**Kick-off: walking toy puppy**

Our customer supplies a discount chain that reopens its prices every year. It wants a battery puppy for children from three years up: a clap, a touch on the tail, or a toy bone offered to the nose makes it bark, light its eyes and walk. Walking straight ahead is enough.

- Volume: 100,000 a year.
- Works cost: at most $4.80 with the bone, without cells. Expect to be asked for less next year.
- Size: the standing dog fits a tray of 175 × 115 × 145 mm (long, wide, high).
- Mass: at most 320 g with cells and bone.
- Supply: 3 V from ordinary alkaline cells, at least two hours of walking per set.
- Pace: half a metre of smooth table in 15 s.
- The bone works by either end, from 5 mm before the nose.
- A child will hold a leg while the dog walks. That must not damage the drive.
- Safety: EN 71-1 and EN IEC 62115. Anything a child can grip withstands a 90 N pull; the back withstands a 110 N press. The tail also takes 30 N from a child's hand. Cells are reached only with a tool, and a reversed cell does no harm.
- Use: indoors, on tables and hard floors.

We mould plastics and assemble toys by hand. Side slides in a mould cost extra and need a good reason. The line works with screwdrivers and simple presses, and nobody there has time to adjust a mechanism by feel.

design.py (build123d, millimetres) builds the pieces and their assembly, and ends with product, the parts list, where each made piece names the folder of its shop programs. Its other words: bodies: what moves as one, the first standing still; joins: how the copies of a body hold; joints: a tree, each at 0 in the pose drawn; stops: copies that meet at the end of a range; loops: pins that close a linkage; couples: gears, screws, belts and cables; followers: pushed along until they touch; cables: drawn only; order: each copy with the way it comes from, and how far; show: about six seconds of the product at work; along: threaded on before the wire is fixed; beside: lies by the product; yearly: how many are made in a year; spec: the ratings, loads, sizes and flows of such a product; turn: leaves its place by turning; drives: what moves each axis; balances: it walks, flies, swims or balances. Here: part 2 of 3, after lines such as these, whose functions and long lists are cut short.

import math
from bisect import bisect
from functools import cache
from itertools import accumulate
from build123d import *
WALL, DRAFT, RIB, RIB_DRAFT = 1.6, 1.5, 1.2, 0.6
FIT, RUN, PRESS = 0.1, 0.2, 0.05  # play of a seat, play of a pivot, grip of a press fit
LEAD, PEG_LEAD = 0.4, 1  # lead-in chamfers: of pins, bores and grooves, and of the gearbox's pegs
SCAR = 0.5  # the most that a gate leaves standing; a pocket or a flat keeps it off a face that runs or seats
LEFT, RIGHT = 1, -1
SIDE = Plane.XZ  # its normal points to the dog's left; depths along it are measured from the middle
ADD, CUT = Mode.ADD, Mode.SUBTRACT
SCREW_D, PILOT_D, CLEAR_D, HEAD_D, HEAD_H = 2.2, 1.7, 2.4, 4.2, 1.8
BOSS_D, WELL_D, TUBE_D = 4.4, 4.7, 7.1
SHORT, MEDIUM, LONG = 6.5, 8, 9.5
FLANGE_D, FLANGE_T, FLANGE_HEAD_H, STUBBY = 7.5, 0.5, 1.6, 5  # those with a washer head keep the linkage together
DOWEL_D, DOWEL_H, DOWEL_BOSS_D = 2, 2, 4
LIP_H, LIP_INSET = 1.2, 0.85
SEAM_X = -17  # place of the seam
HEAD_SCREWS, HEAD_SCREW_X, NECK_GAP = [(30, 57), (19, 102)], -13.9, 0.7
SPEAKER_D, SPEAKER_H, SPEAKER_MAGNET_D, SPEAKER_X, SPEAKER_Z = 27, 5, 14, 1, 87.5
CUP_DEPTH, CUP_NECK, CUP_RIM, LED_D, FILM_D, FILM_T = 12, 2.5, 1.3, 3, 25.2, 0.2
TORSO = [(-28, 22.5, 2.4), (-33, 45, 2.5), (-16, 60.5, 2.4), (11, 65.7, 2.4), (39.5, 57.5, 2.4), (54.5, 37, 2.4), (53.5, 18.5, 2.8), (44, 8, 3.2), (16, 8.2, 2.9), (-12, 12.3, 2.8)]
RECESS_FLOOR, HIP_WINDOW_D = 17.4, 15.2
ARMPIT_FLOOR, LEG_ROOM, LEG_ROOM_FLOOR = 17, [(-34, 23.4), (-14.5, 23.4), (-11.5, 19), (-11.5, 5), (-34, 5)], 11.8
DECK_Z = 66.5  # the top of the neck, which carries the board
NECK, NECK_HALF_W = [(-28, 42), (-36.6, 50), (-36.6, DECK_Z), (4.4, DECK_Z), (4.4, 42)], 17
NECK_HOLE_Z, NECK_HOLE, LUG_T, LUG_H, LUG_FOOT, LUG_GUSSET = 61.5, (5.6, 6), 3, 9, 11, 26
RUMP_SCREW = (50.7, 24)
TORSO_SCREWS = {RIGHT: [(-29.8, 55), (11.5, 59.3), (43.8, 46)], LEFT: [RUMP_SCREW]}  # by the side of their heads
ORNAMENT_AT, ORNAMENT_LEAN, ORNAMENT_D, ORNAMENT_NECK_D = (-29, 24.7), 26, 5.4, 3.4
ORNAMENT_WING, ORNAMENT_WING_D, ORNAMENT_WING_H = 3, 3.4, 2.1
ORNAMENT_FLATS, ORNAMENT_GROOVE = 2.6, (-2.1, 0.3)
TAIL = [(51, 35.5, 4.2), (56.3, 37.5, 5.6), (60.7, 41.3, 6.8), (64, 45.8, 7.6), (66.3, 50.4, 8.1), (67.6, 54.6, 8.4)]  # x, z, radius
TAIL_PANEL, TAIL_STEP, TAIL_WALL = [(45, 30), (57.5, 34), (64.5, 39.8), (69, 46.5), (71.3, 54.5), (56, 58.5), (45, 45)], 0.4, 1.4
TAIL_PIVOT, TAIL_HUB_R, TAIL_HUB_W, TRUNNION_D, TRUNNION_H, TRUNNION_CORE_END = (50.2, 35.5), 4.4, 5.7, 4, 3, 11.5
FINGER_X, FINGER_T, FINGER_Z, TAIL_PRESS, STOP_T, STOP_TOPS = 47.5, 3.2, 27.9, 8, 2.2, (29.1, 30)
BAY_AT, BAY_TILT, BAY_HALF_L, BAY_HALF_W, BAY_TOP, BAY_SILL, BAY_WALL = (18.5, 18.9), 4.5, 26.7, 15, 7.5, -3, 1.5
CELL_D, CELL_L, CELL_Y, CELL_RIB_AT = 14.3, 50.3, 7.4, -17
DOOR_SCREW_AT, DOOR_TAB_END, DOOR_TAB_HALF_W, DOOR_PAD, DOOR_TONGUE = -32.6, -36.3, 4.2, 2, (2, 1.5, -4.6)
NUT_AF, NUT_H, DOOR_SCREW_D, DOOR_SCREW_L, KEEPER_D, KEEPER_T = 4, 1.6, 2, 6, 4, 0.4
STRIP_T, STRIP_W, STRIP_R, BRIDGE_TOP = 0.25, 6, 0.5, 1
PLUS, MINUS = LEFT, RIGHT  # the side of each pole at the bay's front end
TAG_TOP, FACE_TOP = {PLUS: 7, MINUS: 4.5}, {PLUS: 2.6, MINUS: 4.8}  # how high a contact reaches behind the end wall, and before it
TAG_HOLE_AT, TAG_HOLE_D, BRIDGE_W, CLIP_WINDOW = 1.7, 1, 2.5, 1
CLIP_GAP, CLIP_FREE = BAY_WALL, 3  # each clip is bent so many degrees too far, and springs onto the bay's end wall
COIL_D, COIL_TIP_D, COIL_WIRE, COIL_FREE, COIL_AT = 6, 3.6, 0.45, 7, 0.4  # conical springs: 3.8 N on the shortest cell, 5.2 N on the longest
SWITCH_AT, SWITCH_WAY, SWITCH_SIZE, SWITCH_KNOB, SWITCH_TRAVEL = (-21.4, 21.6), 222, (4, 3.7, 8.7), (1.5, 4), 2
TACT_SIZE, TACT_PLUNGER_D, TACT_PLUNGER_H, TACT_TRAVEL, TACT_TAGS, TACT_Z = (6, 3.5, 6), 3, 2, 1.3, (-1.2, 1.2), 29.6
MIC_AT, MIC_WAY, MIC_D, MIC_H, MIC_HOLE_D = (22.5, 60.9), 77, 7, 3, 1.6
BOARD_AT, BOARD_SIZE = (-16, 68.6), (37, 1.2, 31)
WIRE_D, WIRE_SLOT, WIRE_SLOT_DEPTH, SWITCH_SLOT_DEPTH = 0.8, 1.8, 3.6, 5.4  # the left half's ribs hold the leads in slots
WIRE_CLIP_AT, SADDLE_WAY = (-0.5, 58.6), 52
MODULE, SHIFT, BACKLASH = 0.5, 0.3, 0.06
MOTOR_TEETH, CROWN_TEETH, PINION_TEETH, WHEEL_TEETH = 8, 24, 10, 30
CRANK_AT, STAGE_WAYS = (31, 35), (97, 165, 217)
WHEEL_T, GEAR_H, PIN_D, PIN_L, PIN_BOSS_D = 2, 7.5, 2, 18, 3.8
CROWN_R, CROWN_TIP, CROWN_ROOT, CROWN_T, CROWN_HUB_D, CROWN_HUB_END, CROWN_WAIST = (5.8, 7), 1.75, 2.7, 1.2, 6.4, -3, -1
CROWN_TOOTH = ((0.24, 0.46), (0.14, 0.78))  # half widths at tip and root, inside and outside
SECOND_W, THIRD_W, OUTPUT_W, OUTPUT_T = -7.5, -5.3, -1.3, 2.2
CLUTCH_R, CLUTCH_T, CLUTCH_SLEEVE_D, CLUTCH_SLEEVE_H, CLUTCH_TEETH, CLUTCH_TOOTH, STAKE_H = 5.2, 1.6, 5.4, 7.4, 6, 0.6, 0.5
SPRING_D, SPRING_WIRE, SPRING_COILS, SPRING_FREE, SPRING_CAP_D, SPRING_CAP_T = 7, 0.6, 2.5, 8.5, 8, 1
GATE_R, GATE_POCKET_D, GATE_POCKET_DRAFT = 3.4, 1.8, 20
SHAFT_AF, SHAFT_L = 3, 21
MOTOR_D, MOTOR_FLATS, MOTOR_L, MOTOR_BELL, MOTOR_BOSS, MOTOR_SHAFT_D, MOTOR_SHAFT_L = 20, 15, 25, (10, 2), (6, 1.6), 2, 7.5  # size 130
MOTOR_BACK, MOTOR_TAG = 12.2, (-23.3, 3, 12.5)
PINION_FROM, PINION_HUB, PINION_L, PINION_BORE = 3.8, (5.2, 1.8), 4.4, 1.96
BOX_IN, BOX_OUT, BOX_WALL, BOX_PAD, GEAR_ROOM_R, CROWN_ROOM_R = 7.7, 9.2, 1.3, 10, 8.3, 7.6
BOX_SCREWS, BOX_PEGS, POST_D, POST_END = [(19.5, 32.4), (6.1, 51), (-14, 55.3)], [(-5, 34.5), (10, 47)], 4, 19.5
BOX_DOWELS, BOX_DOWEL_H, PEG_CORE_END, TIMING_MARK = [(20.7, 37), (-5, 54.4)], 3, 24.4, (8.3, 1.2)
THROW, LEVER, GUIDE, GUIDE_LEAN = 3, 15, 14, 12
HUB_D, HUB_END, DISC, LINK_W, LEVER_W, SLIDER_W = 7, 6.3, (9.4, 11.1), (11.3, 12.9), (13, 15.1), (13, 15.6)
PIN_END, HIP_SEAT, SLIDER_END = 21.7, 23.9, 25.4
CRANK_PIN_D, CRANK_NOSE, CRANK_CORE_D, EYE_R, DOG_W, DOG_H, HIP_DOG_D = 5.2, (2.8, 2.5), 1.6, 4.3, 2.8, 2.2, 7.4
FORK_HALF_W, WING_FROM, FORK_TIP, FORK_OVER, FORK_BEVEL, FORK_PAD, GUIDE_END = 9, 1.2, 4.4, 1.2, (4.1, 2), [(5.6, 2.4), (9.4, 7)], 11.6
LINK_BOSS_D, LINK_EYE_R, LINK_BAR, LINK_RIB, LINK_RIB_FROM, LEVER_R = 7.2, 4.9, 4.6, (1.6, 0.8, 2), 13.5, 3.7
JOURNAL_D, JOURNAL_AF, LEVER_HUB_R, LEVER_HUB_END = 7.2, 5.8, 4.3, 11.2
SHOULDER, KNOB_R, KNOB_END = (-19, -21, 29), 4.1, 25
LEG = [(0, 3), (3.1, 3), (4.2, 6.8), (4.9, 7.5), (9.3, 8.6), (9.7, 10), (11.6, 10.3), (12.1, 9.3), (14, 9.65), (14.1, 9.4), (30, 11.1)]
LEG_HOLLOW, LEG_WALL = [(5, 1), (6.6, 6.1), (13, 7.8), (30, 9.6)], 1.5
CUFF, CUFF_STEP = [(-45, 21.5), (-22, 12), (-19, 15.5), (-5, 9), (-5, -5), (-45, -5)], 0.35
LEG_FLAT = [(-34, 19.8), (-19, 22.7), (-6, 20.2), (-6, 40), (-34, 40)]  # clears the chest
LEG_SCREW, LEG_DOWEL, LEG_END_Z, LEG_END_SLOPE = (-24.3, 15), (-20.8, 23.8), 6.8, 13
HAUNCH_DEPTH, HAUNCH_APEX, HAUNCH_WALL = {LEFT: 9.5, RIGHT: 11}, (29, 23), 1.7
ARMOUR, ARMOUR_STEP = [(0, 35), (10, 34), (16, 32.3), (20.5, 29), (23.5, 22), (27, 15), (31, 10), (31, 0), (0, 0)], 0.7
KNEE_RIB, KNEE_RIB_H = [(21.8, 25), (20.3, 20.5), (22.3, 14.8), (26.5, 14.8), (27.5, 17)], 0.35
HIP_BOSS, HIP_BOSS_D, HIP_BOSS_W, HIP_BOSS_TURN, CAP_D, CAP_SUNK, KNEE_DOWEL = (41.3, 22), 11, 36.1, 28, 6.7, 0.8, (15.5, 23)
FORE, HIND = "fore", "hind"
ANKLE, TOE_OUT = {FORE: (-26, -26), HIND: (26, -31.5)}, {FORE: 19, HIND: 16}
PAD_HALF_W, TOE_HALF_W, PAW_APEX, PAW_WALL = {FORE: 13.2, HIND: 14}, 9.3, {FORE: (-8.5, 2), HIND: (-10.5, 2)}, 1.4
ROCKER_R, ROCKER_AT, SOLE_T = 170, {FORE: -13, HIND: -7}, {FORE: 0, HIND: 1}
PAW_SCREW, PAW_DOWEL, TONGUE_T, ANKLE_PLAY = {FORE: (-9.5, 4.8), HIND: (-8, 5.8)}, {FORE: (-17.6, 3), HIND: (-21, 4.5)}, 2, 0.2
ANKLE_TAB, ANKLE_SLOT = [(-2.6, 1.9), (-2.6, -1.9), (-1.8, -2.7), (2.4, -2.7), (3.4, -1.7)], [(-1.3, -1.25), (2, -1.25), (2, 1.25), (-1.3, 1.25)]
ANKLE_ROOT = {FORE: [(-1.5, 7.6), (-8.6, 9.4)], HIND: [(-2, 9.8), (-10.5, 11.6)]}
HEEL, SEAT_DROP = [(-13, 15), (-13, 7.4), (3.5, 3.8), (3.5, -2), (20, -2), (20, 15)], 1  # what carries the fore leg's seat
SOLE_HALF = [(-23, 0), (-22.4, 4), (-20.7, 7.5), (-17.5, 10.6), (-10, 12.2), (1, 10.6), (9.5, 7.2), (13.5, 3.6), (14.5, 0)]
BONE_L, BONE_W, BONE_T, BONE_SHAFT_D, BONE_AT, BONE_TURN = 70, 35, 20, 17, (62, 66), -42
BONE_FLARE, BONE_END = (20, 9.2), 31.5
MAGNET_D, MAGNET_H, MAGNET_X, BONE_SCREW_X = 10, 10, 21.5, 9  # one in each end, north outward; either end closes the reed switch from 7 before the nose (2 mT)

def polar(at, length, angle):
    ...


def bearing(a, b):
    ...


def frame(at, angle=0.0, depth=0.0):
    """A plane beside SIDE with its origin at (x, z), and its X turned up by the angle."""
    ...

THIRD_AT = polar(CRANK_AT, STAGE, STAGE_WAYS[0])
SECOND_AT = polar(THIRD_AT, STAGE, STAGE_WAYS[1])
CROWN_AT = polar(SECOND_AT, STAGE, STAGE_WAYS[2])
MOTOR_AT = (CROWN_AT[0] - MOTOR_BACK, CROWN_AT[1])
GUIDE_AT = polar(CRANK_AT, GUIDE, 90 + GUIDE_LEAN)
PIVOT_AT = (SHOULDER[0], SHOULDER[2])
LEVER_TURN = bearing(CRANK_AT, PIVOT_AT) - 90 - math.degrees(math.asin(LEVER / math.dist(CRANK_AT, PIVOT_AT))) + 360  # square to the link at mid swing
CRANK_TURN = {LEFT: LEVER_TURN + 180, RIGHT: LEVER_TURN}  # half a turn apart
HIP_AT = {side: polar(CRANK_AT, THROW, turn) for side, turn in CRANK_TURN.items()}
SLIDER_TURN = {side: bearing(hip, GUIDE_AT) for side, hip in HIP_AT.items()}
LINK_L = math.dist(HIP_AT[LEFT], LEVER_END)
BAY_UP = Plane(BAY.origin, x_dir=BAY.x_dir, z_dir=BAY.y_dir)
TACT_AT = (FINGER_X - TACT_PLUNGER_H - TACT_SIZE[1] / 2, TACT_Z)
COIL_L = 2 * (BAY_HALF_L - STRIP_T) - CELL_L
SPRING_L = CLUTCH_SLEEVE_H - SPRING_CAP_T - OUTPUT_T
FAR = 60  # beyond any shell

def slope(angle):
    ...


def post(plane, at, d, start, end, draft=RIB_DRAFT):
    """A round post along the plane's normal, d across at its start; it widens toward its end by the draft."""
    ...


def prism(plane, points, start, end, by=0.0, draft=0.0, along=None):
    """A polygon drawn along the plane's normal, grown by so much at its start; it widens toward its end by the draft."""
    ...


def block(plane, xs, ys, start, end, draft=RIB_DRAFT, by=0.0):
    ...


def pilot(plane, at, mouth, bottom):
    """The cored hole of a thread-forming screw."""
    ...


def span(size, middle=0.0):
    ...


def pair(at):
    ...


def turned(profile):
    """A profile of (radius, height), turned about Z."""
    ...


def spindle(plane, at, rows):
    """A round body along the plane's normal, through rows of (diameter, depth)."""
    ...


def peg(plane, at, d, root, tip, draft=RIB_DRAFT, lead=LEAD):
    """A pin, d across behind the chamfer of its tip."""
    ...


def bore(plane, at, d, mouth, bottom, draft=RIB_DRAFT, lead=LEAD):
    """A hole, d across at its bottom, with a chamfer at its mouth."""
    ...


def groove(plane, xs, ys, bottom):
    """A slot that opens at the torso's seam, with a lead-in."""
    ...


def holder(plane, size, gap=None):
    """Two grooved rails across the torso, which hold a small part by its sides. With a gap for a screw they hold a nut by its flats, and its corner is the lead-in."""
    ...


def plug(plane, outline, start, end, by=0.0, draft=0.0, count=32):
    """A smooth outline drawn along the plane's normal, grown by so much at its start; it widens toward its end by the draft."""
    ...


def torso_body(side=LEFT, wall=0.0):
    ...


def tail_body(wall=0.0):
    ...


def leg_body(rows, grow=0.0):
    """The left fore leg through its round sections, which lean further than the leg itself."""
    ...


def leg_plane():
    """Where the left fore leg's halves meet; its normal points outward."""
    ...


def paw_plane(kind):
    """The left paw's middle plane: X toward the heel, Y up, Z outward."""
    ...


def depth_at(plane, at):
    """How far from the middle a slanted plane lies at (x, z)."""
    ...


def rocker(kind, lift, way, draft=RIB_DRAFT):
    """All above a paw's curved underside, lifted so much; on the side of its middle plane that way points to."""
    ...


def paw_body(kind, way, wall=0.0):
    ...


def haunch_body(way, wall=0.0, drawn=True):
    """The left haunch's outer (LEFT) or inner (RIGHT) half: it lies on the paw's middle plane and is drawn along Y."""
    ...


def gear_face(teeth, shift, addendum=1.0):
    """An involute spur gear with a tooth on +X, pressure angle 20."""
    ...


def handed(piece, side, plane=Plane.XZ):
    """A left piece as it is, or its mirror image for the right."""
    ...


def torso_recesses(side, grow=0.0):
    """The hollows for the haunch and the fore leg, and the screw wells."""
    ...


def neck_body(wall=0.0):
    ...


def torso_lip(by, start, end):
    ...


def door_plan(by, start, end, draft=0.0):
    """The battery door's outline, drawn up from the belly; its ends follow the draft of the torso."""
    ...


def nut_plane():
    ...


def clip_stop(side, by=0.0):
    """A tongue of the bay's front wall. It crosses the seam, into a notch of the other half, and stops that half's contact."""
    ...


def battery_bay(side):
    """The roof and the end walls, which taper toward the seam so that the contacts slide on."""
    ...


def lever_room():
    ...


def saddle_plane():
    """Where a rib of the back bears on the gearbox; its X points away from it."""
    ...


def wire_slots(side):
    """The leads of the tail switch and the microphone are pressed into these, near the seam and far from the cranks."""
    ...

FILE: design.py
def torso_fittings(side):
    """What stands inside a torso half: the battery bay, the holders, the sockets, the ribs and the screw bosses."""
    deep, floor = FAR / 2, RECESS_FLOOR - WALL
    holders = [*(rail - lever_room() for rail in holder(frame(SWITCH_AT, SWITCH_WAY - 90), SWITCH_SIZE)), *holder(frame(TACT_AT, -90), TACT_SIZE),
               *holder(frame(MIC_AT, MIC_WAY - 90), (MIC_D, MIC_H, MIC_D - 1.7)), *holder(nut_plane(), (NUT_AF, NUT_H, NUT_AF / math.cos(math.pi / 6)), CLEAR_D)]
    ribs = [block(saddle_plane(), (0, FAR / 4), span(WALL), -1, deep), block(frame(WIRE_CLIP_AT), span(RIB), (-WIRE_SLOT / 2 - RIB, FAR / 4), -1, deep)]
    ribs += [block(SIDE, (TACT_AT[0], TAIL_PIVOT[0]), span(RIB, TACT_Z + TACT_SIZE[0] / 2 + FIT + RIB / 2), TAIL_HUB_W + RUN, deep)]  # ties the tail's socket to the switch's rail
    sockets = [post(SIDE, at, POST_D + 2 * RIB + RUN, floor + FIT, deep) for at in BOX_PEGS]
    sockets += [post(SIDE, TAIL_PIVOT, TRUNNION_D + 2 * RIB + RUN, TAIL_HUB_W + RUN, deep), post(SIDE, PIVOT_AT, 2 * (LEVER_HUB_R + RIB), LEVER_W[1] + FIT, deep)]
    collar = block(frame(PIVOT_AT, LEVER_TURN), (-LEVER_HUB_R - WALL, -RIB), (-LEVER_HUB_R - RIB, FAR / 5), LEVER_HUB_END + RUN, deep)  # the lever's hub runs in it
    guide = [peg(SIDE, GUIDE_AT, BOSS_D, floor + 1, GUIDE_END), post(SIDE, GUIDE_AT, TUBE_D, floor, deep)]
    toe = (FINGER_X, FINGER_Z)
    pressed = polar(TAIL_PIVOT, math.dist(TAIL_PIVOT, toe), bearing(TAIL_PIVOT, toe) - TAIL_PRESS)[0]
    tail_stops = [block(SIDE, (pressed - STOP_T, pressed), (TACT_Z - TACT_SIZE[0] / 2 - 0.5, STOP_TOPS[0]), TACT_SIZE[2] / 2 + RUN, deep),
                  block(SIDE, span(STOP_T, FINGER_X + FINGER_T + STOP_T / 2), (RUMP_SCREW[1] + 1.5, STOP_TOPS[1]), -1, deep)]
    fittings = [battery_bay(side), *holders, *ribs, *sockets, collar, *guide, *tail_stops, *[post(SIDE, at, BOSS_D, -1, deep) for at in TORSO_SCREWS[-side]]]
    return [fitting - wire_slots(side) if side == LEFT and fitting in holders + ribs else fitting for fitting in fittings]


def tray_room(by=0.0):
    """The room of the board and its parts on the neck."""
    (length, thick, width), at = BOARD_SIZE, frame(BOARD_AT)
    above = block(at, span(length - 2), (DECK_Z - BOARD_AT[1] + 3 * FIT, 2 * thick + 1), width / 2 + FIT + by, -2, by=by)
    return [above, *groove(at, span(length + RUN), span(thick + RUN), width / 2 + FIT)]


def board_tray():
    """It is open at the top, where the plugs go in when the torso is shut."""
    length, thick, width = BOARD_SIZE
    return block(frame(BOARD_AT), span(length + RUN + 2 * RIB), (DECK_Z - BOARD_AT[1] - 1, thick / 2 + FIT + RIB), width / 2 + FIT + RIB, 0) - tray_room()


def make_torso_half(side):
    (screw_y, screw_z), lug_end = HEAD_SCREWS[0], HEAD_SCREWS[0][0] + 3
    with BuildPart() as lug:  # the lower head screw passes through its notch
        add(block(SIDE, span(LUG_FOOT + 1, SEAM_X), span(LUG_H, screw_z), lug_end, NECK_HALF_W - 1))
        add(prism(Plane.XY, [(SEAM_X + way * w / 2, -y) for way, w, y in ((-1, LUG_FOOT, NECK_HALF_W - 1), (1, LUG_FOOT, NECK_HALF_W - 1), (1, LUG_T, LUG_GUSSET), (-1, LUG_T, LUG_GUSSET))], 0, 2 * FAR), mode=Mode.INTERSECT)
        add(block(SIDE, span(2 * LUG_FOOT, SEAM_X), span(LUG_H - 2 * WALL, screw_z), NECK_HALF_W - 2, FAR), mode=CUT)  # leaves two gussets
        add(block(SIDE, span(LUG_T, SEAM_X), span(LUG_H, screw_z), lug_end, NECK_HALF_W - 1, by=(screw_y - CLEAR_D - lug_end) * slope(RIB_DRAFT)))
        add(block(SIDE, span(2 * LUG_T, SEAM_X), span(CLEAR_D, screw_z), screw_y - CLEAR_D / 2, FAR), mode=CUT)
    with BuildPart() as room:
        add([torso_body(LEFT, WALL), neck_body(WALL)])
        for recess in torso_recesses(side, WALL):
            add(recess, mode=CUT)
        add(torso_fittings(side), mode=CUT)
    with BuildPart() as half:
        add([torso_body(), neck_body(), lug.part, board_tray()])
        add(room.part, mode=CUT)
        add(torso_recesses(side), mode=CUT)
        if side == LEFT:
            add([lip - plug(SIDE, TORSO, -2, 1, FIT - WALL, count=40) for lip in torso_lip(LIP_INSET, 0.5, -LIP_H)])
        else:
            add(torso_lip(LIP_INSET - FIT, -1, LIP_H + RUN), mode=CUT)
        add([pilot(SIDE, at, -1, MEDIUM) for at in TORSO_SCREWS[-side]] + [post(SIDE, at, CLEAR_D, -1, WALL + 1, 0) for at in TORSO_SCREWS[side]], mode=CUT)
        add([post(SIDE, CRANK_AT, HIP_WINDOW_D, SLIDER_W[1], RECESS_FLOOR + 1, 0), post(SIDE, PIVOT_AT, JOURNAL_D + RUN, LEVER_W[1], ARMPIT_FLOOR + 1, 0), lever_room(),
             bore(SIDE, TAIL_PIVOT, TRUNNION_D + RUN, TAIL_HUB_W + RUN, TAIL_HUB_W + TRUNNION_H + RUN), pilot(SIDE, GUIDE_AT, GUIDE_END - 1, GUIDE_END + MEDIUM + 0.6)], mode=CUT)
        add([hole for at in BOX_PEGS for hole in (bore(SIDE, at, POST_D + FIT, RECESS_FLOOR - WALL + FIT, POST_END + FIT), post(SIDE, at, POST_D - 2.4, PEG_CORE_END, POST_END))], mode=CUT)
        add(post(SIDE, TAIL_PIVOT, TRUNNION_D - 2.4, TRUNNION_CORE_END, TAIL_HUB_W + TRUNNION_H), mode=CUT)
        add(clip_stop(side))
        add(door_plan(0, -FAR / 3, BAY_SILL), mode=CUT)
        add(seam_notches(), mode=CUT)
    return handed(half.part, side)


def notch(at, way, d, start, end):
    """A round hole in the torso's seam."""
    x, z = polar((0, 0), 1, way)
    return post(Plane((at[0], 0, at[1]), x_dir=(-z, 0, x), z_dir=(x, 0, z)), (0, 0), d, start, end, 0)


def seam_notches():
    """The openings for the tail, the ornament, the microphone, the switch's knob and the leads to the board."""
    return [notch(TAIL[0], bearing(TAIL[0], TAIL[1]) - TAIL_PRESS / 2, 2 * (TAIL[1][2] + 0.9), 0, MEDIUM), post(SIDE, TAIL_PIVOT, 2 * (TAIL_HUB_R + RUN), TAIL_HUB_W + RUN, -1),
            block(frame(ORNAMENT_AT, 180 + ORNAMENT_LEAN), (-3, 2), span(ORNAMENT_FLATS + FIT), (ORNAMENT_NECK_D + FIT) / 2, -2, 0), notch(MIC_AT, MIC_WAY, MIC_HOLE_D, 0, MEDIUM),
            block(frame(SWITCH_AT, SWITCH_WAY - 90), span(2), (0, MEDIUM), (SWITCH_KNOB[0] + SWITCH_TRAVEL) / 2 + RUN, -1, 0),
            block(SIDE, span(2 * WALL + 1, NECK[1][0] + WALL / 2), span(NECK_HOLE[0], NECK_HOLE_Z), NECK_HOLE[1] / 2, -1)]


def make_ornament():
    """A knob with a wing on each side; the torso halves close in its groove, whose two flats keep the wings level."""
    r, neck, (low, high) = ORNAMENT_D / 2, ORNAMENT_NECK_D / 2, ORNAMENT_GROOVE
    with BuildPart() as stud:
        with BuildSketch(Plane.XZ):
            with BuildLine():
                ThreePointArc((0, 1.6 * r + high), (r, 0.6 * r + high), (0.8 * r, high))
                Polyline((0.8 * r, high), (neck, high), (neck, low), (neck + 0.8, low), (neck + 0.8, low - 1), (0, low - 1), (0, 1.6 * r + high))
            make_face()
        revolve(axis=Axis.Z)
        add([block(Plane.XY, (way * ORNAMENT_FLATS / 2, way * r), span(2 * r), low, high, 0) for way in (1, -1)], mode=CUT)
        with Locations([(0, way * ORNAMENT_WING, ORNAMENT_WING_H) for way in (1, -1)]):
            Sphere(ORNAMENT_WING_D / 2)
    return stud.part


def make_battery_door():
    """In the bay's own plane. Its tongue hooks over the torso's wall, and its tab takes the screw."""
    reach, half_w, top = DOOR_TONGUE
    belly = lambda wall: torso_body(LEFT, wall).fuse(torso_body(RIGHT, wall))
    tongue = block(BAY_UP, (BAY_HALF_L - reach, BAY_HALF_L + reach), span(2 * half_w), top, -2 * BAY_TOP)
    with BuildPart() as room:
        add(belly(WALL - FIT))
        add([block(BAY_UP, (-FAR, -BAY_HALF_L - 2.2), span(FAR), BAY_SILL + 1, -FAR / 3), tongue], mode=CUT)
    with BuildPart() as door:
        add(belly(0.0))
        add(door_plan(-FIT, -2 * BAY_TOP, BAY_SILL, -RIB_DRAFT), mode=Mode.INTERSECT)
        add(room.part, mode=CUT)
        add(belly(WALL + FIT) & tongue)
        add([post(BAY_UP, (DOOR_SCREW_AT, 0), WELL_D, BAY_SILL - DOOR_PAD, -FAR / 3), post(BAY_UP, (DOOR_SCREW_AT, 0), DOOR_SCREW_D + RUN, 0, -FAR / 3, 0)], mode=CUT)
        add(post(BAY_UP, (DOOR_SCREW_AT, 0), KEEPER_D + RUN, 0, BAY_SILL - KEEPER_T - FIT, 0), mode=CUT)
    return Part() + door.part.transform_shape(BAY_UP.forward_transform)


def strip_path(top, pole):
    """The middle line of a contact, as (into the bay, up) with its bends: down behind the end wall, round its edge, and up its face."""
    back, low = -CLIP_GAP - STRIP_T / 2, BAY_SILL - FIT - STRIP_T / 2
    return [(back, top), (back, low), (STRIP_T / 2, low), (STRIP_T / 2, FACE_TOP[pole])], STRIP_R + STRIP_T / 2


def contact_strip(top, pole, at):
    corners, r = strip_path(top, pole)
    with BuildPart() as strip:
        with BuildSketch(Plane.XY.offset(at - STRIP_W / 2)):
            with BuildLine():
                FilletPolyline(*corners, radius=r)
            trace(line_width=STRIP_T)
        extrude(amount=STRIP_W)
    return strip.part


def tagged_contact(pole):
    with BuildPart() as contact:
        add(contact_strip(TAG_TOP[pole], pole, 0))
        add(post(Plane.YZ, (TAG_TOP[pole] - TAG_HOLE_AT, 0), TAG_HOLE_D, -2 * BAY_WALL, -1, 0), mode=CUT)
    return contact.part


def make_plus_contact():
    return tagged_contact(PLUS)


def make_minus_contact():
    return tagged_contact(MINUS)


def make_bridge_contact():
    with BuildPart() as bridge:
        add([contact_strip(BRIDGE_TOP, MINUS, -CELL_Y), contact_strip(BRIDGE_TOP, PLUS, CELL_Y)])
        add(block(Plane.XY, (-CLIP_GAP - STRIP_T, -CLIP_GAP), (BRIDGE_TOP - BRIDGE_W, BRIDGE_TOP), -CELL_Y, CELL_Y, 0))
    return bridge.part


def make_tail_half(side):
    with BuildPart() as half:
        add(tail_body() - prism(SIDE, TAIL_PANEL, -FAR, FAR))
        add(tail_body(TAIL_STEP))
        add(post(SIDE, TAIL_PIVOT, 2 * TAIL_HUB_R, TAIL_HUB_W, -1))
        add(peg(SIDE, TAIL_PIVOT, TRUNNION_D, 0, TAIL_HUB_W + TRUNNION_H, 0))
        add(block(SIDE, (FINGER_X, FINGER_X + FINGER_T), (FINGER_Z, TAIL_PIVOT[1]), TAIL_HUB_W - RUN, -1, by=-TAIL_HUB_W * slope(RIB_DRAFT)))
        add(block(SIDE, span(4 * FAR), span(4 * FAR), 0, -FAR, 0), mode=CUT)
        add([tail_body(TAIL_STEP + TAIL_WALL) - post(SIDE, TAIL[4][:2], DOWEL_BOSS_D, 0, FAR / 4), post(SIDE, TAIL_PIVOT, 2 * (TAIL_HUB_R - WALL), TAIL_HUB_W - WALL, -1)], mode=CUT)
        add(dowel(SIDE, TAIL[4][:2], 0, -1, 0) if side == LEFT else dowel(SIDE, TAIL[4][:2], 0, 1, FIT), mode=ADD if side == LEFT else CUT)
    return handed(half.part, side)


def dowel(plane, at, start, way, play, high=DOWEL_H):
    """A locating pin with a chamfered tip, or with play its socket."""
    root, tip = start - way / 2, start + way * (high + 2 * play)
    return post(plane, at, DOWEL_D + play, root, tip, 0) if play else peg(plane, at, DOWEL_D, root, tip, 0)


# Gearbox

def gear_pins():
    """Each pin's place, and the depths between which its gear lies."""
    return [(CROWN_AT, -GEAR_H, CROWN_ROOT + CROWN_T), (SECOND_AT, SECOND_W, SECOND_W + GEAR_H), (THIRD_AT, THIRD_W, THIRD_W + GEAR_H)]


def gear_room(grow=0.0):
    x, z = MOTOR_AT
    end, draft = BOX_IN + (BOX_OUT - BOX_IN) * grow / BOX_WALL, RIB_DRAFT
    rounds = [post(SIDE, at, 2 * (r + grow), end, 0, draft) for at, r in ((CRANK_AT, GEAR_ROOM_R), (THIRD_AT, GEAR_ROOM_R), (SECOND_AT, GEAR_ROOM_R), (CROWN_AT, CROWN_ROOM_R))]
    return rounds + [block(SIDE, (x - MOTOR_L, x), span(MOTOR_D, z), end, 0, draft, FIT + grow), block(SIDE, (x + BOX_WALL + RUN, CROWN_AT[0]), span(8, z), end, 0, draft, grow)]


def box_wells(grow=0.0):
    return [post(SIDE, at, WELL_D + 2 * grow, WALL - grow, BOX_OUT + 1) for at in BOX_SCREWS]


def motor_notches():
    """The seats of the motor's two ends, and the opening for its tags."""
    along = Plane((MOTOR_AT[0], 0, MOTOR_AT[1]), x_dir=(0, 1, 0), z_dir=(1, 0, 0))
    return [post(along, (0, 0), MOTOR_BOSS[0] + RUN, -1, 3, 0), post(along, (0, 0), MOTOR_BELL[0] + RUN, 1 - MOTOR_L, -MOTOR_L - 3, 0),
            block(SIDE, span(3, MOTOR_AT[0] + MOTOR_TAG[0]), span(6, MOTOR_AT[1] + MOTOR_D / 2), MOTOR_TAG[1] + 1.5, -1)]


def make_gearbox_half(side):
    """The gears are laid into the left half, whose long bosses keep the pins upright; two dowels guide the right half onto them."""
    faces = [(at, (high if side == LEFT else -low) + FIT) for at, low, high in gear_pins()]
    bearing_end, thrust = HUB_END + FIT + RUN, CLUTCH_T - OUTPUT_W + RUN
    web = [(a + b) / 2 for a, b in zip(BOX_DOWELS[0], BOX_SCREWS[0])]
    with BuildPart() as half:
        add(gear_room(BOX_WALL))
        add([post(SIDE, at, TUBE_D + RUN if side == RIGHT else TUBE_D - 1.5, BOX_OUT, 0) for at in BOX_SCREWS])
        add([*[post(SIDE, at, BOSS_D, BOX_OUT, 0) for at in (*BOX_DOWELS, web)], *[post(SIDE, at, BOSS_D, BOX_PAD, BOX_IN, 0) for at, face in faces]])
        add([peg(SIDE, at, POST_D - FIT, BOX_IN + 0.5, POST_END, lead=PEG_LEAD) for at in BOX_PEGS])
        add(gear_room(), mode=CUT)
        add([post(SIDE, at, PIN_BOSS_D, face, BOX_OUT) for at, face in faces])
        add(post(SIDE, CRANK_AT, HUB_D + RUN + 2 * RIB, bearing_end, BOX_OUT, 0))
        if side == RIGHT:  # half a ring, clear of the third gear, shuts the clutch in endwise
            ring = post(SIDE, CRANK_AT, 2 * CLUTCH_R, thrust, BOX_OUT) - post(SIDE, CRANK_AT, HUB_D + 3 * RUN, BOX_OUT + 1, 0)
            add(ring & block(frame(CRANK_AT, STAGE_WAYS[0]), (-GEAR_ROOM_R, 0), span(2 * GEAR_ROOM_R), 0, BOX_PAD))
        add([bore(SIDE, at, PIN_D + FIT / 4, face, PIN_L / 2 + FIT, lead=LEAD - FIT) for at, face in faces], mode=CUT)
        add(bore(SIDE, CRANK_AT, HUB_D + RUN, BOX_OUT, bearing_end - FIT, 0, LEAD - FIT), mode=CUT)
        add(post(SIDE, polar(CRANK_AT, TIMING_MARK[0], CRANK_TURN[side]), TIMING_MARK[1], BOX_OUT - LEAD, BOX_PAD, 0), mode=CUT)  # the crank is pressed on pointing at this mark
        add(motor_notches(), mode=CUT)
        add([dowel(SIDE, at, 0, -side, 0 if side == LEFT else FIT, BOX_DOWEL_H) for at in BOX_DOWELS], mode=ADD if side == LEFT else CUT)
        add([pilot(SIDE, at, -1, BOX_IN) if side == LEFT else post(SIDE, at, CLEAR_D, -1, BOX_IN, 0) for at in BOX_SCREWS] + (box_wells() if side == RIGHT else []), mode=CUT)
    return handed(half.part, side)


def make_pinion():
    """A plain hub and a closed end hoop the toothed ring. It is pressed on until the shaft meets the floor of its bore."""
    hub_d, hub_l = PINION_HUB
    with BuildPart() as pinion:
        extrude(gear_face(MOTOR_TEETH, SHIFT, 0.8), PINION_L, dir=(0, 0, 1))
        add(post(Plane.XY, (0, 0), hub_d, -hub_l, 0, 0))
        add(bore(Plane.XY, (0, 0), PINION_BORE, -hub_l, MOTOR_SHAFT_L - PINION_FROM, 0), mode=CUT)
    return pinion.part


def make_crown_gear():
    tooth = lambda r, tip, root: Wire.make_polygon([(r, -tip, CROWN_TIP), (r, tip, CROWN_TIP), (r, root, CROWN_ROOT), (r, -root, CROWN_ROOT)])
    with BuildPart() as gear:
        extrude(gear_face(PINION_TEETH, SHIFT, 0.85).moved(Pos(0, 0, -GEAR_H)), GEAR_H + CROWN_HUB_END, dir=(0, 0, 1))
        add(post(Plane.XY, (0, 0), CROWN_HUB_D, CROWN_HUB_END, CROWN_ROOT))
        add(post(Plane.XY, (0, 0), 2 * CROWN_R[1] + 3 * FIT, CROWN_ROOT, CROWN_ROOT + CROWN_T, 0))
        with PolarLocations(0, CROWN_TEETH):
            add(Solid.make_loft([tooth(r, *widths) for r, widths in zip(CROWN_R, CROWN_TOOTH)], ruled=True))
        add([post(Plane.XY, (0, 0), PIN_D + FIT, CROWN_WAIST, -GEAR_H - 1), bore(Plane.XY, (0, 0), PIN_D + FIT, CROWN_ROOT + CROWN_T, CROWN_WAIST)], mode=CUT)
    return gear.part


def gate_pocket(back):
    return post(Plane.XY, (GATE_R, 0), GATE_POCKET_D, back + SCAR, back - FIT, GATE_POCKET_DRAFT)


def make_compound_gear():
    with BuildPart() as gear:
        extrude(gear_face(WHEEL_TEETH, -SHIFT), WHEEL_T, dir=(0, 0, 1))
        extrude(gear_face(PINION_TEETH, SHIFT, 0.85), GEAR_H, dir=(0, 0, 1))
        add([bore(Plane.XY, (0, 0), PIN_D + FIT, GEAR_H, -1, 0, LEAD - FIT), gate_pocket(0)], mode=CUT)
    return gear.part


def clutch_tooth(by=0.0):
    """A ridge with flanks of 45 degrees, which rides out of its groove when a leg is held."""
    half = CLUTCH_TOOTH + FIT + by
    return prism(Plane.YZ, [(-half, 0), (half, 0), (FIT, half - FIT), (-FIT, half - FIT)], CLUTCH_R - 1.8 - by, CLUTCH_R - RUN + by)

def make_output_gear():
    with BuildPart() as gear:
        extrude(gear_face(WHEEL_TEETH, -SHIFT), OUTPUT_T, dir=(0, 0, 1))
        add(bore(Plane.XY, (0, 0), CLUTCH_SLEEVE_D + RUN, 0, OUTPUT_T + 1, 0, LEAD - FIT), mode=CUT)
        with PolarLocations(0, CLUTCH_TEETH):
            add(clutch_tooth(FIT / 4), mode=CUT)
    return gear.part


def hexagon(af, start, end, draft=0.0, plane=Plane.XY):
    return prism(plane, [polar((0, 0), af / math.sqrt(3), 30 + k * 60) for k in range(6)], start, end, draft=draft)


def hexagon_lead(af, mouth, way):
    """The cone that leads into a hexagon socket."""
    return spindle(Plane.XY, (0, 0), [(af * 1.2 + 2 * FIT, mouth - way * FIT), (af - 2 * FIT, mouth + way * 2 * LEAD)])


def clutch_sleeve(play=0.0):
    """The sleeve with its staked end."""
    neck, high = CLUTCH_SLEEVE_D + play - 2 * CLUTCH_SLEEVE_H * slope(RIB_DRAFT), CLUTCH_SLEEVE_H - STAKE_H
    return spindle(Plane.XY, (0, 0), [(CLUTCH_SLEEVE_D + play, 0), (neck, high), (neck + 2 * STAKE_H, CLUTCH_SLEEVE_H)])


def make_spring_cap():
    """The sleeve's end is heat-staked into its countersink, which keeps the spring's 8 to 10 N inside the clutch."""
    with BuildPart() as cap:
        add(post(Plane.XY, (0, 0), SPRING_CAP_D, CLUTCH_SLEEVE_H - SPRING_CAP_T, CLUTCH_SLEEVE_H, 0))
        add(clutch_sleeve(FIT / 2), mode=CUT)
    return cap.part


def clutch_ring(sleeve, end):
    with BuildPart() as ring:
        add([post(Plane.XY, (0, 0), 2 * CLUTCH_R, -CLUTCH_T, 0, 0), sleeve])
        with PolarLocations(0, CLUTCH_TEETH):
            add(clutch_tooth())
        add([hexagon(SHAFT_AF + FIT / 2, -SHAFT_L, SHAFT_L), hexagon_lead(SHAFT_AF + FIT / 2, end, -1), gate_pocket(-CLUTCH_T)], mode=CUT)
    return ring.part


def make_clutch_ring():
    """It slides on the hexagon, between the left crank and the right half's thrust ring."""
    return clutch_ring(clutch_sleeve(), CLUTCH_SLEEVE_H)


def make_clutch_spring():
    with BuildPart() as spring:
        with BuildSketch():
            Circle(SPRING_D / 2)
            Circle(SPRING_D / 2 - SPRING_WIRE, mode=CUT)
        extrude(amount=SPRING_L)
    return spring.part


def make_crank_shaft():
    with BuildPart() as shaft:
        with BuildSketch():
            RegularPolygon(SHAFT_AF / 2, 6, major_radius=False)
        extrude(amount=SHAFT_L / 2, both=True)
    return shaft.part


def make_crank():
    """Z is the depth from the middle, and the pin lies on +X. The shaft stops on the socket's floor; the pin's pointed nose finds the slider from 1.5 off."""
    pin, (nose_d, nose_l) = CRANK_PIN_D - RUN, CRANK_NOSE
    with BuildPart() as crank:
        with BuildSketch(Plane.XY.offset(DISC[0])):
            with Locations((THROW / 2, 0)):
                SlotCenterToCenter(THROW, HUB_D + WALL)
        extrude(amount=DISC[1] - DISC[0])
        add(peg(Plane.XY, (0, 0), HUB_D - FIT / 2, DISC[0], HUB_END, lead=LEAD - FIT))
        add(spindle(Plane.XY, (THROW, 0), [(pin + 2 * (PIN_END - nose_l - DISC[1]) * slope(RIB_DRAFT), DISC[1]), (pin, PIN_END - nose_l), (nose_d, PIN_END)]))
        add([hexagon(SHAFT_AF - PRESS, 0, SHAFT_L / 2), hexagon_lead(SHAFT_AF - PRESS, HUB_END, 1), post(Plane.XY, (THROW, 0), CRANK_CORE_D, SLIDER_W[1], PIN_END + 1)], mode=CUT)
    return crank.part


def make_link():
    """Its large eye runs on the slider's boss, and its small one on the lever's pin. A rib on each face keeps it from buckling under 130 N."""
    thick, (rib_w, inner, outer) = LINK_W[1] - LINK_W[0], LINK_RIB
    with BuildPart() as link:
        with BuildSketch():
            with Locations((LINK_L / 2, 0)):
                Rectangle(LINK_L, LINK_BAR)
            Circle(LINK_EYE_R)
            with Locations((LINK_L, 0)):
                Circle(LEVER_R)
        extrude(amount=thick)
        add(block(Plane.XY, (LINK_RIB_FROM, LINK_L - LEVER_R - 1), span(rib_w), -inner, thick + outer, 0))
        add([post(Plane.XY, (0, 0), LINK_BOSS_D + RUN, -5, 5, 0), post(Plane.XY, (LINK_L, 0), BOSS_D + RUN, -5, 5, 0)], mode=CUT)
    return link.part


def dogs(d, start):
    """Two keys on the end of a hub, either side of its screw."""
    return block(Plane.XY, span(d + 2), span(DOG_W), start, start + DOG_H, 0) & post(Plane.XY, (0, 0), d, start, start + DOG_H, 0) - post(Plane.XY, (0, 0), CLEAR_D + 0.6, start - 1, start + 2 * DOG_H, 0)


def dog_slot(plane, length, start):
    return block(plane, span(length), span(DOG_W), start - 1, start + DOG_H + FIT, 0, FIT / 2)


def make_slider():
    """Its eye hangs on the crank pin, and its fork runs on the torso's guide post."""
    reach, thick, end = GUIDE + THROW + FORK_OVER, SLIDER_W[1] - SLIDER_W[0], SLIDER_END - SLIDER_W[0]
    edge = [(-EYE_R / 2, EYE_R), (WING_FROM, FORK_HALF_W), (GUIDE / 2, FORK_HALF_W), (reach, FORK_TIP)]
    outline = lambda half: [*[(x, -y) for x, y in half], *half[::-1]]
    boss_end = LINK_W[0] - SLIDER_W[0]
    with BuildPart() as slider:
        with BuildSketch() as plate:
            Polygon(*outline(edge), align=None)
            fillet(plate.vertices().filter_by(lambda corner: corner.X > -1), 1.5)
            Circle(LINK_EYE_R)
        extrude(amount=thick)
        with BuildSketch():
            add(plate.sketch)
            Polygon(*outline([*FORK_PAD, (reach + 1, FORK_PAD[1][1])]), align=None, mode=Mode.INTERSECT)
        extrude(amount=GUIDE_END + RUN - SLIDER_W[0])
        with BuildSketch():
            with Locations((GUIDE - THROW - 0.3 + reach / 2, 0)):
                SlotCenterToCenter(reach, BOSS_D + RUN + FIT, mode=ADD)
        extrude(amount=2 * thick, both=True, mode=CUT)
        add(prism(SIDE, [(reach - FORK_BEVEL[0], thick), (reach + FIT, thick - FORK_BEVEL[1]), (reach + FIT, thick)], -FORK_HALF_W, FORK_HALF_W), mode=CUT)  # clears the curve of the back
        add([post(Plane.XY, (0, 0), 2 * EYE_R - RUN, end, thick), dogs(HIP_DOG_D, end), post(Plane.XY, (0, 0), LINK_BOSS_D, boss_end, 0, 0)])
        add([bore(Plane.XY, (0, 0), CRANK_PIN_D, boss_end, HIP_SEAT - SLIDER_W[0], lead=LEAD - FIT), post(Plane.XY, (0, 0), CLEAR_D, 0, end + 1, 0)], mode=CUT)
    return slider.part


def make_lever():
    """Its hub sits on the hexagon of the fore leg's journal, which takes 1.4 N m, and runs in the torso's collar."""
    thick, tip, inner = LEVER_W[1] - LEVER_W[0], LEVER_R, LEVER_HUB_END - LEVER_W[0]
    with BuildPart() as lever:
        with BuildSketch():
            Polygon((0, -LEVER_HUB_R), (LEVER, -tip), (LEVER, tip), (0, LEVER_HUB_R), align=None)
            Circle(LEVER_HUB_R)
            with Locations((LEVER, 0)):
                Circle(tip)
        extrude(amount=thick)
        add([post(Plane.XY, (0, 0), 2 * LEVER_HUB_R, inner, 0, 0), peg(Plane.XY, (LEVER, 0), BOSS_D, 0, inner, 0, LEAD - FIT), post(Plane.XY, (LEVER, 0), BOSS_D, thick, inner + STUBBY + LEAD, 0)])
        add([hexagon(JOURNAL_AF + FIT / 2, inner, thick + 1, RIB_DRAFT), post(Plane.XY, (LEVER, 0), PILOT_D, inner - 1, STUBBY, 0)], mode=CUT)
    return lever.part


# Legs

def ankle_outline(kind, start, end, by=0.0):
    """The tab under a leg, drawn along Y from the paw's middle plane."""
    plane, (u, v) = paw_plane(kind), PAW_SCREW[kind]
    return prism(plane, [(u + a, v + b) for a, b in ANKLE_TAB] + ANKLE_ROOT[kind], start, end, by, along=SIDE.z_dir / SIDE.z_dir.dot(plane.z_dir))


def ankle_tab(kind):
    """The paw's screw passes through its slot and clamps it."""
    plane, (u, v) = paw_plane(kind), PAW_SCREW[kind]
    slot = prism(plane, [(u + a, v + b) for a, b in ANKLE_SLOT], -1, TONGUE_T + 1, along=SIDE.z_dir / SIDE.z_dir.dot(plane.z_dir))
    return ankle_outline(kind, 0, TONGUE_T) - slot


def leg_end():
    return frame((ANKLE[FORE][0], LEG_END_Z), -LEG_END_SLOPE)


def above_leg_end(way, lift=0.0, draft=RIB_DRAFT):
    """All above the fore leg's slanted lower end."""
    middle = depth_at(leg_plane(), (ANKLE[FORE][0], LEG_END_Z))
    return block(leg_end(), span(FAR), (lift, FAR), middle - 6 * way, middle + way * FAR / 3, -draft)


def leg_recesses(way, grow=0.0):
    middle = depth_at(leg_plane(), LEG_SCREW)
    return [post(SIDE, LEG_SCREW, WELL_D + 2 * min(grow, RIB), middle - WALL + grow, 5), prism(SIDE, LEG_FLAT, ARMPIT_FLOOR + RUN + min(grow, RIB), 5, min(grow, RIB), DRAFT)] if way == RIGHT else []


def make_leg_half(way, side):
    """The outer (LEFT) or inner (RIGHT) half of a fore leg; the inner one carries the journal, and a spigot into the outer one."""
    middle, pin = depth_at(leg_plane(), LEG_SCREW), depth_at(leg_plane(), LEG_DOWEL)
    screw_end, spigot_end = LEVER_HUB_END + LONG, -SHOULDER[1] + 1.5
    with BuildPart() as knob:
        add(post(SIDE, PIVOT_AT, 2 * KNOB_R - RUN, KNOB_END if way == LEFT else ARMPIT_FLOOR + RUN, -SHOULDER[1] - way * 2, 1))
        if way == LEFT:
            fillet(knob.edges().sort_by(Axis.Y)[0], KNOB_R - 1)
    with BuildPart() as room:
        add(leg_body(LEG_HOLLOW) & above_leg_end(way, LEG_WALL))
        add(leg_recesses(way, WALL) or post(SIDE, LEG_SCREW, BOSS_D, middle - 2, FAR), mode=CUT)
        add(post(SIDE, LEG_DOWEL, DOWEL_BOSS_D + 1, pin - way, pin + way * FAR / 3), mode=CUT)
    with BuildPart() as half:
        add([leg_body(LEG), knob.part])
        add(leg_body(LEG[-2:], CUFF_STEP) & prism(SIDE, CUFF, 0, FAR))
        add(block(leg_plane(), span(2 * FAR), span(2 * FAR), 0, -way * FAR, 0), mode=CUT)
        add(above_leg_end(way), mode=Mode.INTERSECT)
        add(room.part, mode=CUT)
        if way == LEFT:
            add(ankle_tab(FORE))
            add([pilot(SIDE, LEG_SCREW, middle - 1, middle + SHORT + 0.5), dowel(SIDE, LEG_DOWEL, pin, 1, FIT), post(SIDE, PIVOT_AT, BOSS_D + FIT, spigot_end + 0.6, ARMPIT_FLOOR)], mode=CUT)
        else:
            add(leg_recesses(way), mode=CUT)
            add([peg(SIDE, PIVOT_AT, JOURNAL_D - FIT / 2, ARMPIT_FLOOR + 1, LEVER_W[1], lead=RUN), peg(SIDE, PIVOT_AT, BOSS_D, ARMPIT_FLOOR + 2, spigot_end), dowel(SIDE, LEG_DOWEL, pin, 1, 0)])
            add(hexagon(JOURNAL_AF, LEVER_HUB_END, ARMPIT_FLOOR, RIB_DRAFT, frame(PIVOT_AT, LEVER_TURN)) & peg(SIDE, PIVOT_AT, JOURNAL_D, ARMPIT_FLOOR, LEVER_HUB_END, lead=PEG_LEAD))
            add([post(SIDE, LEG_SCREW, CLEAR_D, middle + 1, 5, 0), pilot(SIDE, PIVOT_AT, LEVER_HUB_END - 1, screw_end + 0.6)], mode=CUT)
    return handed(half.part, side)


def hip_boss_top(sunk=0.0):
    """All beyond the slanted face of the ring on the haunch."""
    x, y = polar((0, 0), 1, HIP_BOSS_TURN - 90)
    return post(Plane((HIP_BOSS[0], sunk - HIP_BOSS_W, HIP_BOSS[1]), z_dir=(x, y, 0)), (0, 0), 3 * HIP_BOSS_D, 0, FAR / 3, 0)


def hip_floor():
    return depth_at(paw_plane(HIND), HIP_BOSS) + WALL


def cap_well(grow=0.0):
    return post(SIDE, HIP_BOSS, CAP_D + FIT + 2 * min(grow, RIB), hip_floor() - grow, FAR)


def cap_gate_pocket():
    """In the well's floor, under the gate on the cap's rim."""
    low = hip_floor() - SCAR - FIT
    return post(SIDE, HIP_BOSS, CAP_D + FIT, low, hip_floor(), 0) & block(frame(HIP_BOSS), (HEAD_D / 2 + FIT, CAP_D), span(CAP_D), low, hip_floor(), 0)


def make_haunch_half(way, side):
    """The outer (LEFT) or inner (RIGHT) half of a hind leg; the inner one is keyed to the slider."""
    middle, knee, hip = hip_floor() - WALL, depth_at(paw_plane(HIND), KNEE_DOWEL), frame(HIP_AT[LEFT], SLIDER_TURN[LEFT])
    hub_top = SLIDER_END + DOG_H + RIB
    with BuildPart() as room:
        add(haunch_body(way, HAUNCH_WALL))
        add([cap_well(WALL)] if way == LEFT else [post(SIDE, HIP_BOSS, BOSS_D, middle, 0), post(hip, (0, 0), 2 * (EYE_R + RIB), hub_top, 0)], mode=CUT)
        add(post(SIDE, KNEE_DOWEL, DOWEL_BOSS_D, knee, knee + way * FAR / 3), mode=CUT)
    with BuildPart() as half:
        add(haunch_body(way) - prism(SIDE, ARMOUR, 0, FAR))
        add(haunch_body(way, ARMOUR_STEP))
        if way == LEFT:
            add(haunch_body(way, ARMOUR_STEP - KNEE_RIB_H) & prism(SIDE, KNEE_RIB, 0, FAR))
            add(post(SIDE, HIP_BOSS, HIP_BOSS_D + 0.5, middle + 2.5, HIP_BOSS_W + HIP_BOSS_D / 2, -DRAFT) - hip_boss_top())
        add(room.part, mode=CUT)
        add([post(SIDE, at, d - RUN, w, w + way * 1.5, 0) for at, d, w in ((HIP_BOSS, TUBE_D if way == LEFT else BOSS_D, middle), (KNEE_DOWEL, DOWEL_BOSS_D, knee))])
        if way == LEFT:
            add(ankle_tab(HIND))
            add([cap_well(), cap_gate_pocket(), post(SIDE, HIP_BOSS, CLEAR_D, 0, FAR, 0), dowel(SIDE, KNEE_DOWEL, knee, 1, FIT)], mode=CUT)
        else:
            add([post(hip, (0, 0), BOSS_D, HIP_SEAT + LONG, hub_top - 0.5), dowel(SIDE, KNEE_DOWEL, knee, 1, 0)])
            add([post(hip, (0, 0), 2 * EYE_R - FIT, SLIDER_END, SLIDER_W[1]), dog_slot(hip, HIP_DOG_D, SLIDER_END), pilot(hip, (0, 0), SLIDER_END, HIP_SEAT + LONG + 1),
                 pilot(SIDE, HIP_BOSS, middle + 1, middle - SHORT + 0.5)], mode=CUT)
    return handed(half.part, side)


def make_hip_cap():
    """Hides the haunch's screw. It stands on the floor of the well."""
    with BuildPart() as cap:
        add(post(SIDE, HIP_BOSS, CAP_D, hip_floor(), HIP_BOSS_W + HIP_BOSS_D / 2, -RIB_DRAFT))
        add([hip_boss_top(CAP_SUNK), post(SIDE, HIP_BOSS, WELL_D, hip_floor() - 1, hip_floor() + 4, -RIB_DRAFT)], mode=CUT)
    return Part() + cap.part.transform_shape(frame(HIP_BOSS, 0, hip_floor()).forward_transform)


def paw_recesses(kind, way, grow=0.0):
    return [post(Plane.XY, PAW_SCREW[kind], WELL_D + 2 * min(grow, RIB), grow - WALL, -FAR / 3)] if way == RIGHT else []


def ankle_room(kind, way, grow=0.0):
    """The leg's seat in a paw, in the paw's own plane. In the outer half of a fore paw its floor is lowered for draft."""
    local = paw_plane(kind).forward_transform
    if kind == HIND:
        return haunch_body(way, -ANKLE_PLAY - grow).transform_shape(local)
    seat = leg_body(LEG[-2:], CUFF_STEP + ANKLE_PLAY / 2 + grow).transform_shape(local)
    if way == RIGHT:
        return seat & block(leg_end(), span(FAR), (-ANKLE_PLAY - grow, FAR), 0, FAR, 0).transform_shape(local)
    floor = Plane((0, LEG_END_Z, 0), x_dir=(1, -slope(LEG_END_SLOPE) * paw_plane(kind).x_dir.X, 0), z_dir=(0, 0, 1))
    return seat & block(floor, span(FAR), (-ANKLE_PLAY - SEAT_DROP - grow, FAR), -1, FAR / 3, -RIB_DRAFT)


def make_paw_half(kind, way, side):
    """The outer (LEFT) or inner (RIGHT) half of a paw; the screw goes in from the inner side."""
    screw, pin = PAW_SCREW[kind], PAW_DOWEL[kind]
    with BuildPart() as room:
        add(paw_body(kind, way, PAW_WALL) & rocker(kind, SOLE_T[kind] + PAW_WALL, way))
        add(paw_recesses(kind, way, WALL) or post(Plane.XY, screw, BOSS_D, TONGUE_T, FAR / 3), mode=CUT)
        add(post(Plane.XY, pin, DOWEL_BOSS_D, -way, way * FAR / 3), mode=CUT)
        if kind == FORE:
            add(prism(Plane.XY, HEEL, -way, way * FAR / 3, draft=RIB_DRAFT), mode=CUT)
    with BuildPart() as half:
        add(paw_body(kind, way) & rocker(kind, SOLE_T[kind] - slope(RIB_DRAFT), way))
        add(room.part, mode=CUT)
        add(ankle_room(kind, way), mode=CUT)
        if way == LEFT:
            add([pilot(Plane.XY, screw, 0, TONGUE_T + SHORT + 0.5), dowel(Plane.XY, pin, 0, 1, FIT)], mode=CUT)
            if kind == FORE:
                add(block(Plane.XY, (screw[0] - 4, ANKLE_ROOT[kind][0][0] + RUN), (screw[1] - 1, screw[1] + 4), TONGUE_T, -1, 0), mode=CUT)
        else:
            add(dowel(Plane.XY, pin, 0, 1, 0))
            add([*paw_recesses(kind, way), post(Plane.XY, screw, CLEAR_D, 1, -5, 0)], mode=CUT)
    return handed(half.part, side, Plane.XY)


def make_sole():
    """The hind paw's rubber tread."""
    axis = (ROCKER_AT[HIND], ROCKER_R)
    with BuildPart() as sole:
        add(plug(Plane.XZ, SOLE_HALF + [(u, -v) for u, v in SOLE_HALF[-2:0:-1]], 1, -5, count=48))
        add(post(Plane.XY, axis, 2 * ROCKER_R, -FAR, FAR, 0), mode=Mode.INTERSECT)
        add(post(Plane.XY, axis, 2 * (ROCKER_R - SOLE_T[HIND]), -FAR, FAR, 0), mode=CUT)
    return sole.part


# Bone

def bone_body(wall=0.0):
    """Half of it, on z = 0: a shaft that flares into four knuckles."""
    r, x, y = BONE_T / 2, (BONE_L - BONE_T) / 2, (BONE_W - BONE_T) / 2
    at, flare, end = BONE_FLARE[0], BONE_FLARE[1] - wall, BONE_END - wall
    with BuildPart() as body:
        with BuildSketch():
            with BuildLine():
                waist = ThreePointArc((-at, flare), (0, BONE_SHAFT_D / 2 - wall), (at, flare))
                TangentArc((at, flare), (end, 0), tangent=waist % 1)
                TangentArc((-at, flare), (-end, 0), tangent=-(waist % 0))
                Line((-end, 0), (end, 0))
            make_face()
        revolve(axis=Axis.X)
        with GridLocations(2 * x, 2 * y, 2, 2):
            Sphere(r - wall, rotation=(0, 0, 0))
        split(bisect_by=Plane.XY)
    return body.part


def bone_wells(grow=0.0):
    return [post(Plane.XY, at, WELL_D + 2 * min(grow, RIB), WALL - grow, BONE_T) for at in pair((BONE_SCREW_X, 0))]


def bone_shell(base):
    """A cemented seam and two screws from below shut the magnets in."""
    pins = [(way * (BONE_L - BONE_T) / 2, way * (BONE_W / 2 - BONE_T / 3) * (-1 if base else 1)) for way in (1, -1)]
    with BuildPart() as room:
        add(bone_body(WALL - FIT))
        add([post(Plane.XY, at, DOWEL_BOSS_D, -1, BONE_T) for at in pins], mode=CUT)
        add(bone_wells(WALL) if base else [post(Plane.XY, at, BOSS_D, -1, BONE_T) for at in pair((BONE_SCREW_X, 0))], mode=CUT)
        add([block(Plane.XY, span(RIB + 0.8, x + way * (MAGNET_H / 2 + FIT)), span(MAGNET_D + 2 * RIB), -1, BONE_T) for x in (MAGNET_X, -MAGNET_X) for way in (1, -1)], mode=CUT)  # the magnets' cradles
    with BuildPart() as half:
        add(bone_body())
        add(room.part, mode=CUT)
        add([post(Plane.YZ, (0, 0), MAGNET_D + RUN, *span(2 * MAGNET_H, x), 0) & block(Plane.XY, span(MAGNET_H + RUN, x), span(BONE_W), MAGNET_D, -1) for x in (MAGNET_X, -MAGNET_X)], mode=CUT)
        if base:
            add([*bone_wells(), *[post(Plane.XY, at, CLEAR_D, -1, BONE_T, 0) for at in pair((BONE_SCREW_X, 0))], *[dowel(Plane.XY, at, 0, 1, FIT) for at in pins]], mode=CUT)
        else:
            add([dowel(Plane.XY, at, 0, -1, 0) for at in pins])
            add([pilot(Plane.XY, at, -1, SHORT - 1) for at in pair((BONE_SCREW_X, 0))], mode=CUT)
    return half.part


def make_bone_half():
    return bone_shell(False)


def make_bone_base():
    return bone_shell(True)


def make_board():
    """The bare board."""
    with BuildPart() as board:
        Box(BOARD_SIZE[0], BOARD_SIZE[2], BOARD_SIZE[1], align=(Align.CENTER, Align.CENTER, Align.MIN))
    return board.part


# Bought parts

def make_screw(length):
    """Thread-forming pan head screw, ISO 7049 ST2.2."""
    r, head = SCREW_D / 2, HEAD_D / 2
    with BuildPart() as screw:
        add(turned([(0, -length), (0.2, -length), (r, 1.76 - length), (r, 0), (head, 0), (head, 1.06), (1.4, HEAD_H), (0, HEAD_H)]))
        with Locations((0, 0, HEAD_H)):
            for turn in (0, 90):
                Box(2.2, 0.5, 2, rotation=(0, 0, turn), mode=CUT)
    return screw.part


def make_washer_screw(length):
    """Thread-forming screw with a washer head."""
    r, head, flange = SCREW_D / 2, HEAD_D / 2, FLANGE_D / 2
    with BuildPart() as screw:
        add(turned([(0, -length), (0.7, -length), (r, 0.6 - length), (r, 0), (flange, 0), (flange, FLANGE_T), (head, FLANGE_T), (1.4, FLANGE_HEAD_H), (0, FLANGE_HEAD_H)]))
        with Locations((0, 0, FLANGE_HEAD_H)):
            for turn in (0, 90):
                Box(2.2, 0.5, 2, rotation=(0, 0, turn), mode=CUT)
    return screw.part


def make_door_screw():
    """ISO 7045 M2."""
    with BuildPart() as screw:
        add(turned([(0, -DOOR_SCREW_L), (0.75, -DOOR_SCREW_L), (1, 0.25 - DOOR_SCREW_L), (1, 0), (2, 0), (2, 0.7), (1.2, 1.6), (0, 1.6)]))
        with Locations((0, 0, 1.6)):
            for turn in (0, 90):
                Box(2, 0.5, 1.8, rotation=(0, 0, turn), mode=CUT)
    return screw.part


def make_screw_keeper():
    """Grips the door screw's thread behind the door, so that the screw can't be lost."""
    with BuildPart() as keeper:
        with BuildSketch():
            Circle(KEEPER_D / 2)
            Circle(DOOR_SCREW_D / 2, mode=CUT)
        extrude(amount=KEEPER_T)
    return keeper.part


def make_nut():
    """ISO 4032 M2."""
    with BuildPart() as nut:
        add(hexagon(NUT_AF, 0, NUT_H))
        Cylinder(DOOR_SCREW_D / 2, 3 * NUT_H, mode=CUT)
    return nut.part


def make_gear_pin():
    """ISO 2338."""
    return Part() + turned([(0, 0), (0.8, 0), (PIN_D / 2, 0.2), (PIN_D / 2, PIN_L - 0.2), (0.8, PIN_L), (0, PIN_L)])


def make_motor():
    """Size 130; X runs across its flats."""
    with BuildPart() as motor:
        with BuildSketch():
            Circle(MOTOR_D / 2)
            Rectangle(MOTOR_FLATS, MOTOR_D, mode=Mode.INTERSECT)
        extrude(amount=-MOTOR_L)
        add([post(Plane.XY, (0, 0), MOTOR_BOSS[0], 0, MOTOR_BOSS[1], 0), post(Plane.XY, (0, 0), MOTOR_BELL[0], -MOTOR_L, -MOTOR_L - MOTOR_BELL[1], 0)])
        add([block(Plane.XY, span(1.6, way * MOTOR_TAG[1]), (MOTOR_D / 3, MOTOR_TAG[2]), MOTOR_TAG[0] - 0.2, MOTOR_TAG[0] + 0.2, 0) for way in (1, -1)])
        add(post(Plane.XY, (0, 0), MOTOR_SHAFT_D + FIT / 2, 5, -MOTOR_L - FIT / 2, 0), mode=CUT)
    return motor.part


def make_motor_rotor():
    return Part() + post(Plane.XY, (0, 0), MOTOR_SHAFT_D, -MOTOR_L, MOTOR_SHAFT_L, 0)


def make_cell():
    r = CELL_D / 2
    return Part() + turned([(0, 0), (r - 0.4, 0), (r, 0.5), (r, 48.6), (r - 0.4, 49.1), (2.55, 49.1), (2.55, CELL_L), (0, CELL_L)])


def make_cell_spring():
    """As fitted."""
    foot, tip = COIL_D / 2, COIL_TIP_D / 2
    return Part() + turned([(foot - COIL_WIRE, 0), (foot, 0), (tip, COIL_L), (tip - COIL_WIRE, COIL_L)])


def make_led():
    with BuildPart() as led:
        add(turned([(0, 0), (1.9, 0), (1.9, 1), (LED_D / 2, 1), (LED_D / 2, 3.66), (0, 3.66)]))
        with Locations((0, 0, 3.66)):
            Sphere(LED_D / 2, arc_size1=0, align=(Align.CENTER, Align.CENTER, Align.MIN))
        with Locations((1.25, 0, -2), (-1.25, 0, -2)):
            Box(0.5, 0.5, 4)
    return led.part


def make_speaker():
    """Its front is on z = 0, the magnet above; two solder tags stand on the basket."""
    r = SPEAKER_D / 2
    with BuildPart() as speaker:
        add(turned([(0, 1), (r - 1.5, 0.6), (r - 1.5, 0), (r, 0), (r, 2), (SPEAKER_MAGNET_D / 2, 2.8), (SPEAKER_MAGNET_D / 2, SPEAKER_H), (0, SPEAKER_H)]))
        with Locations((2, 10, 2.6), (-2, 10, 2.6)):
            Box(1.6, 2, 1.2)
    return speaker.part
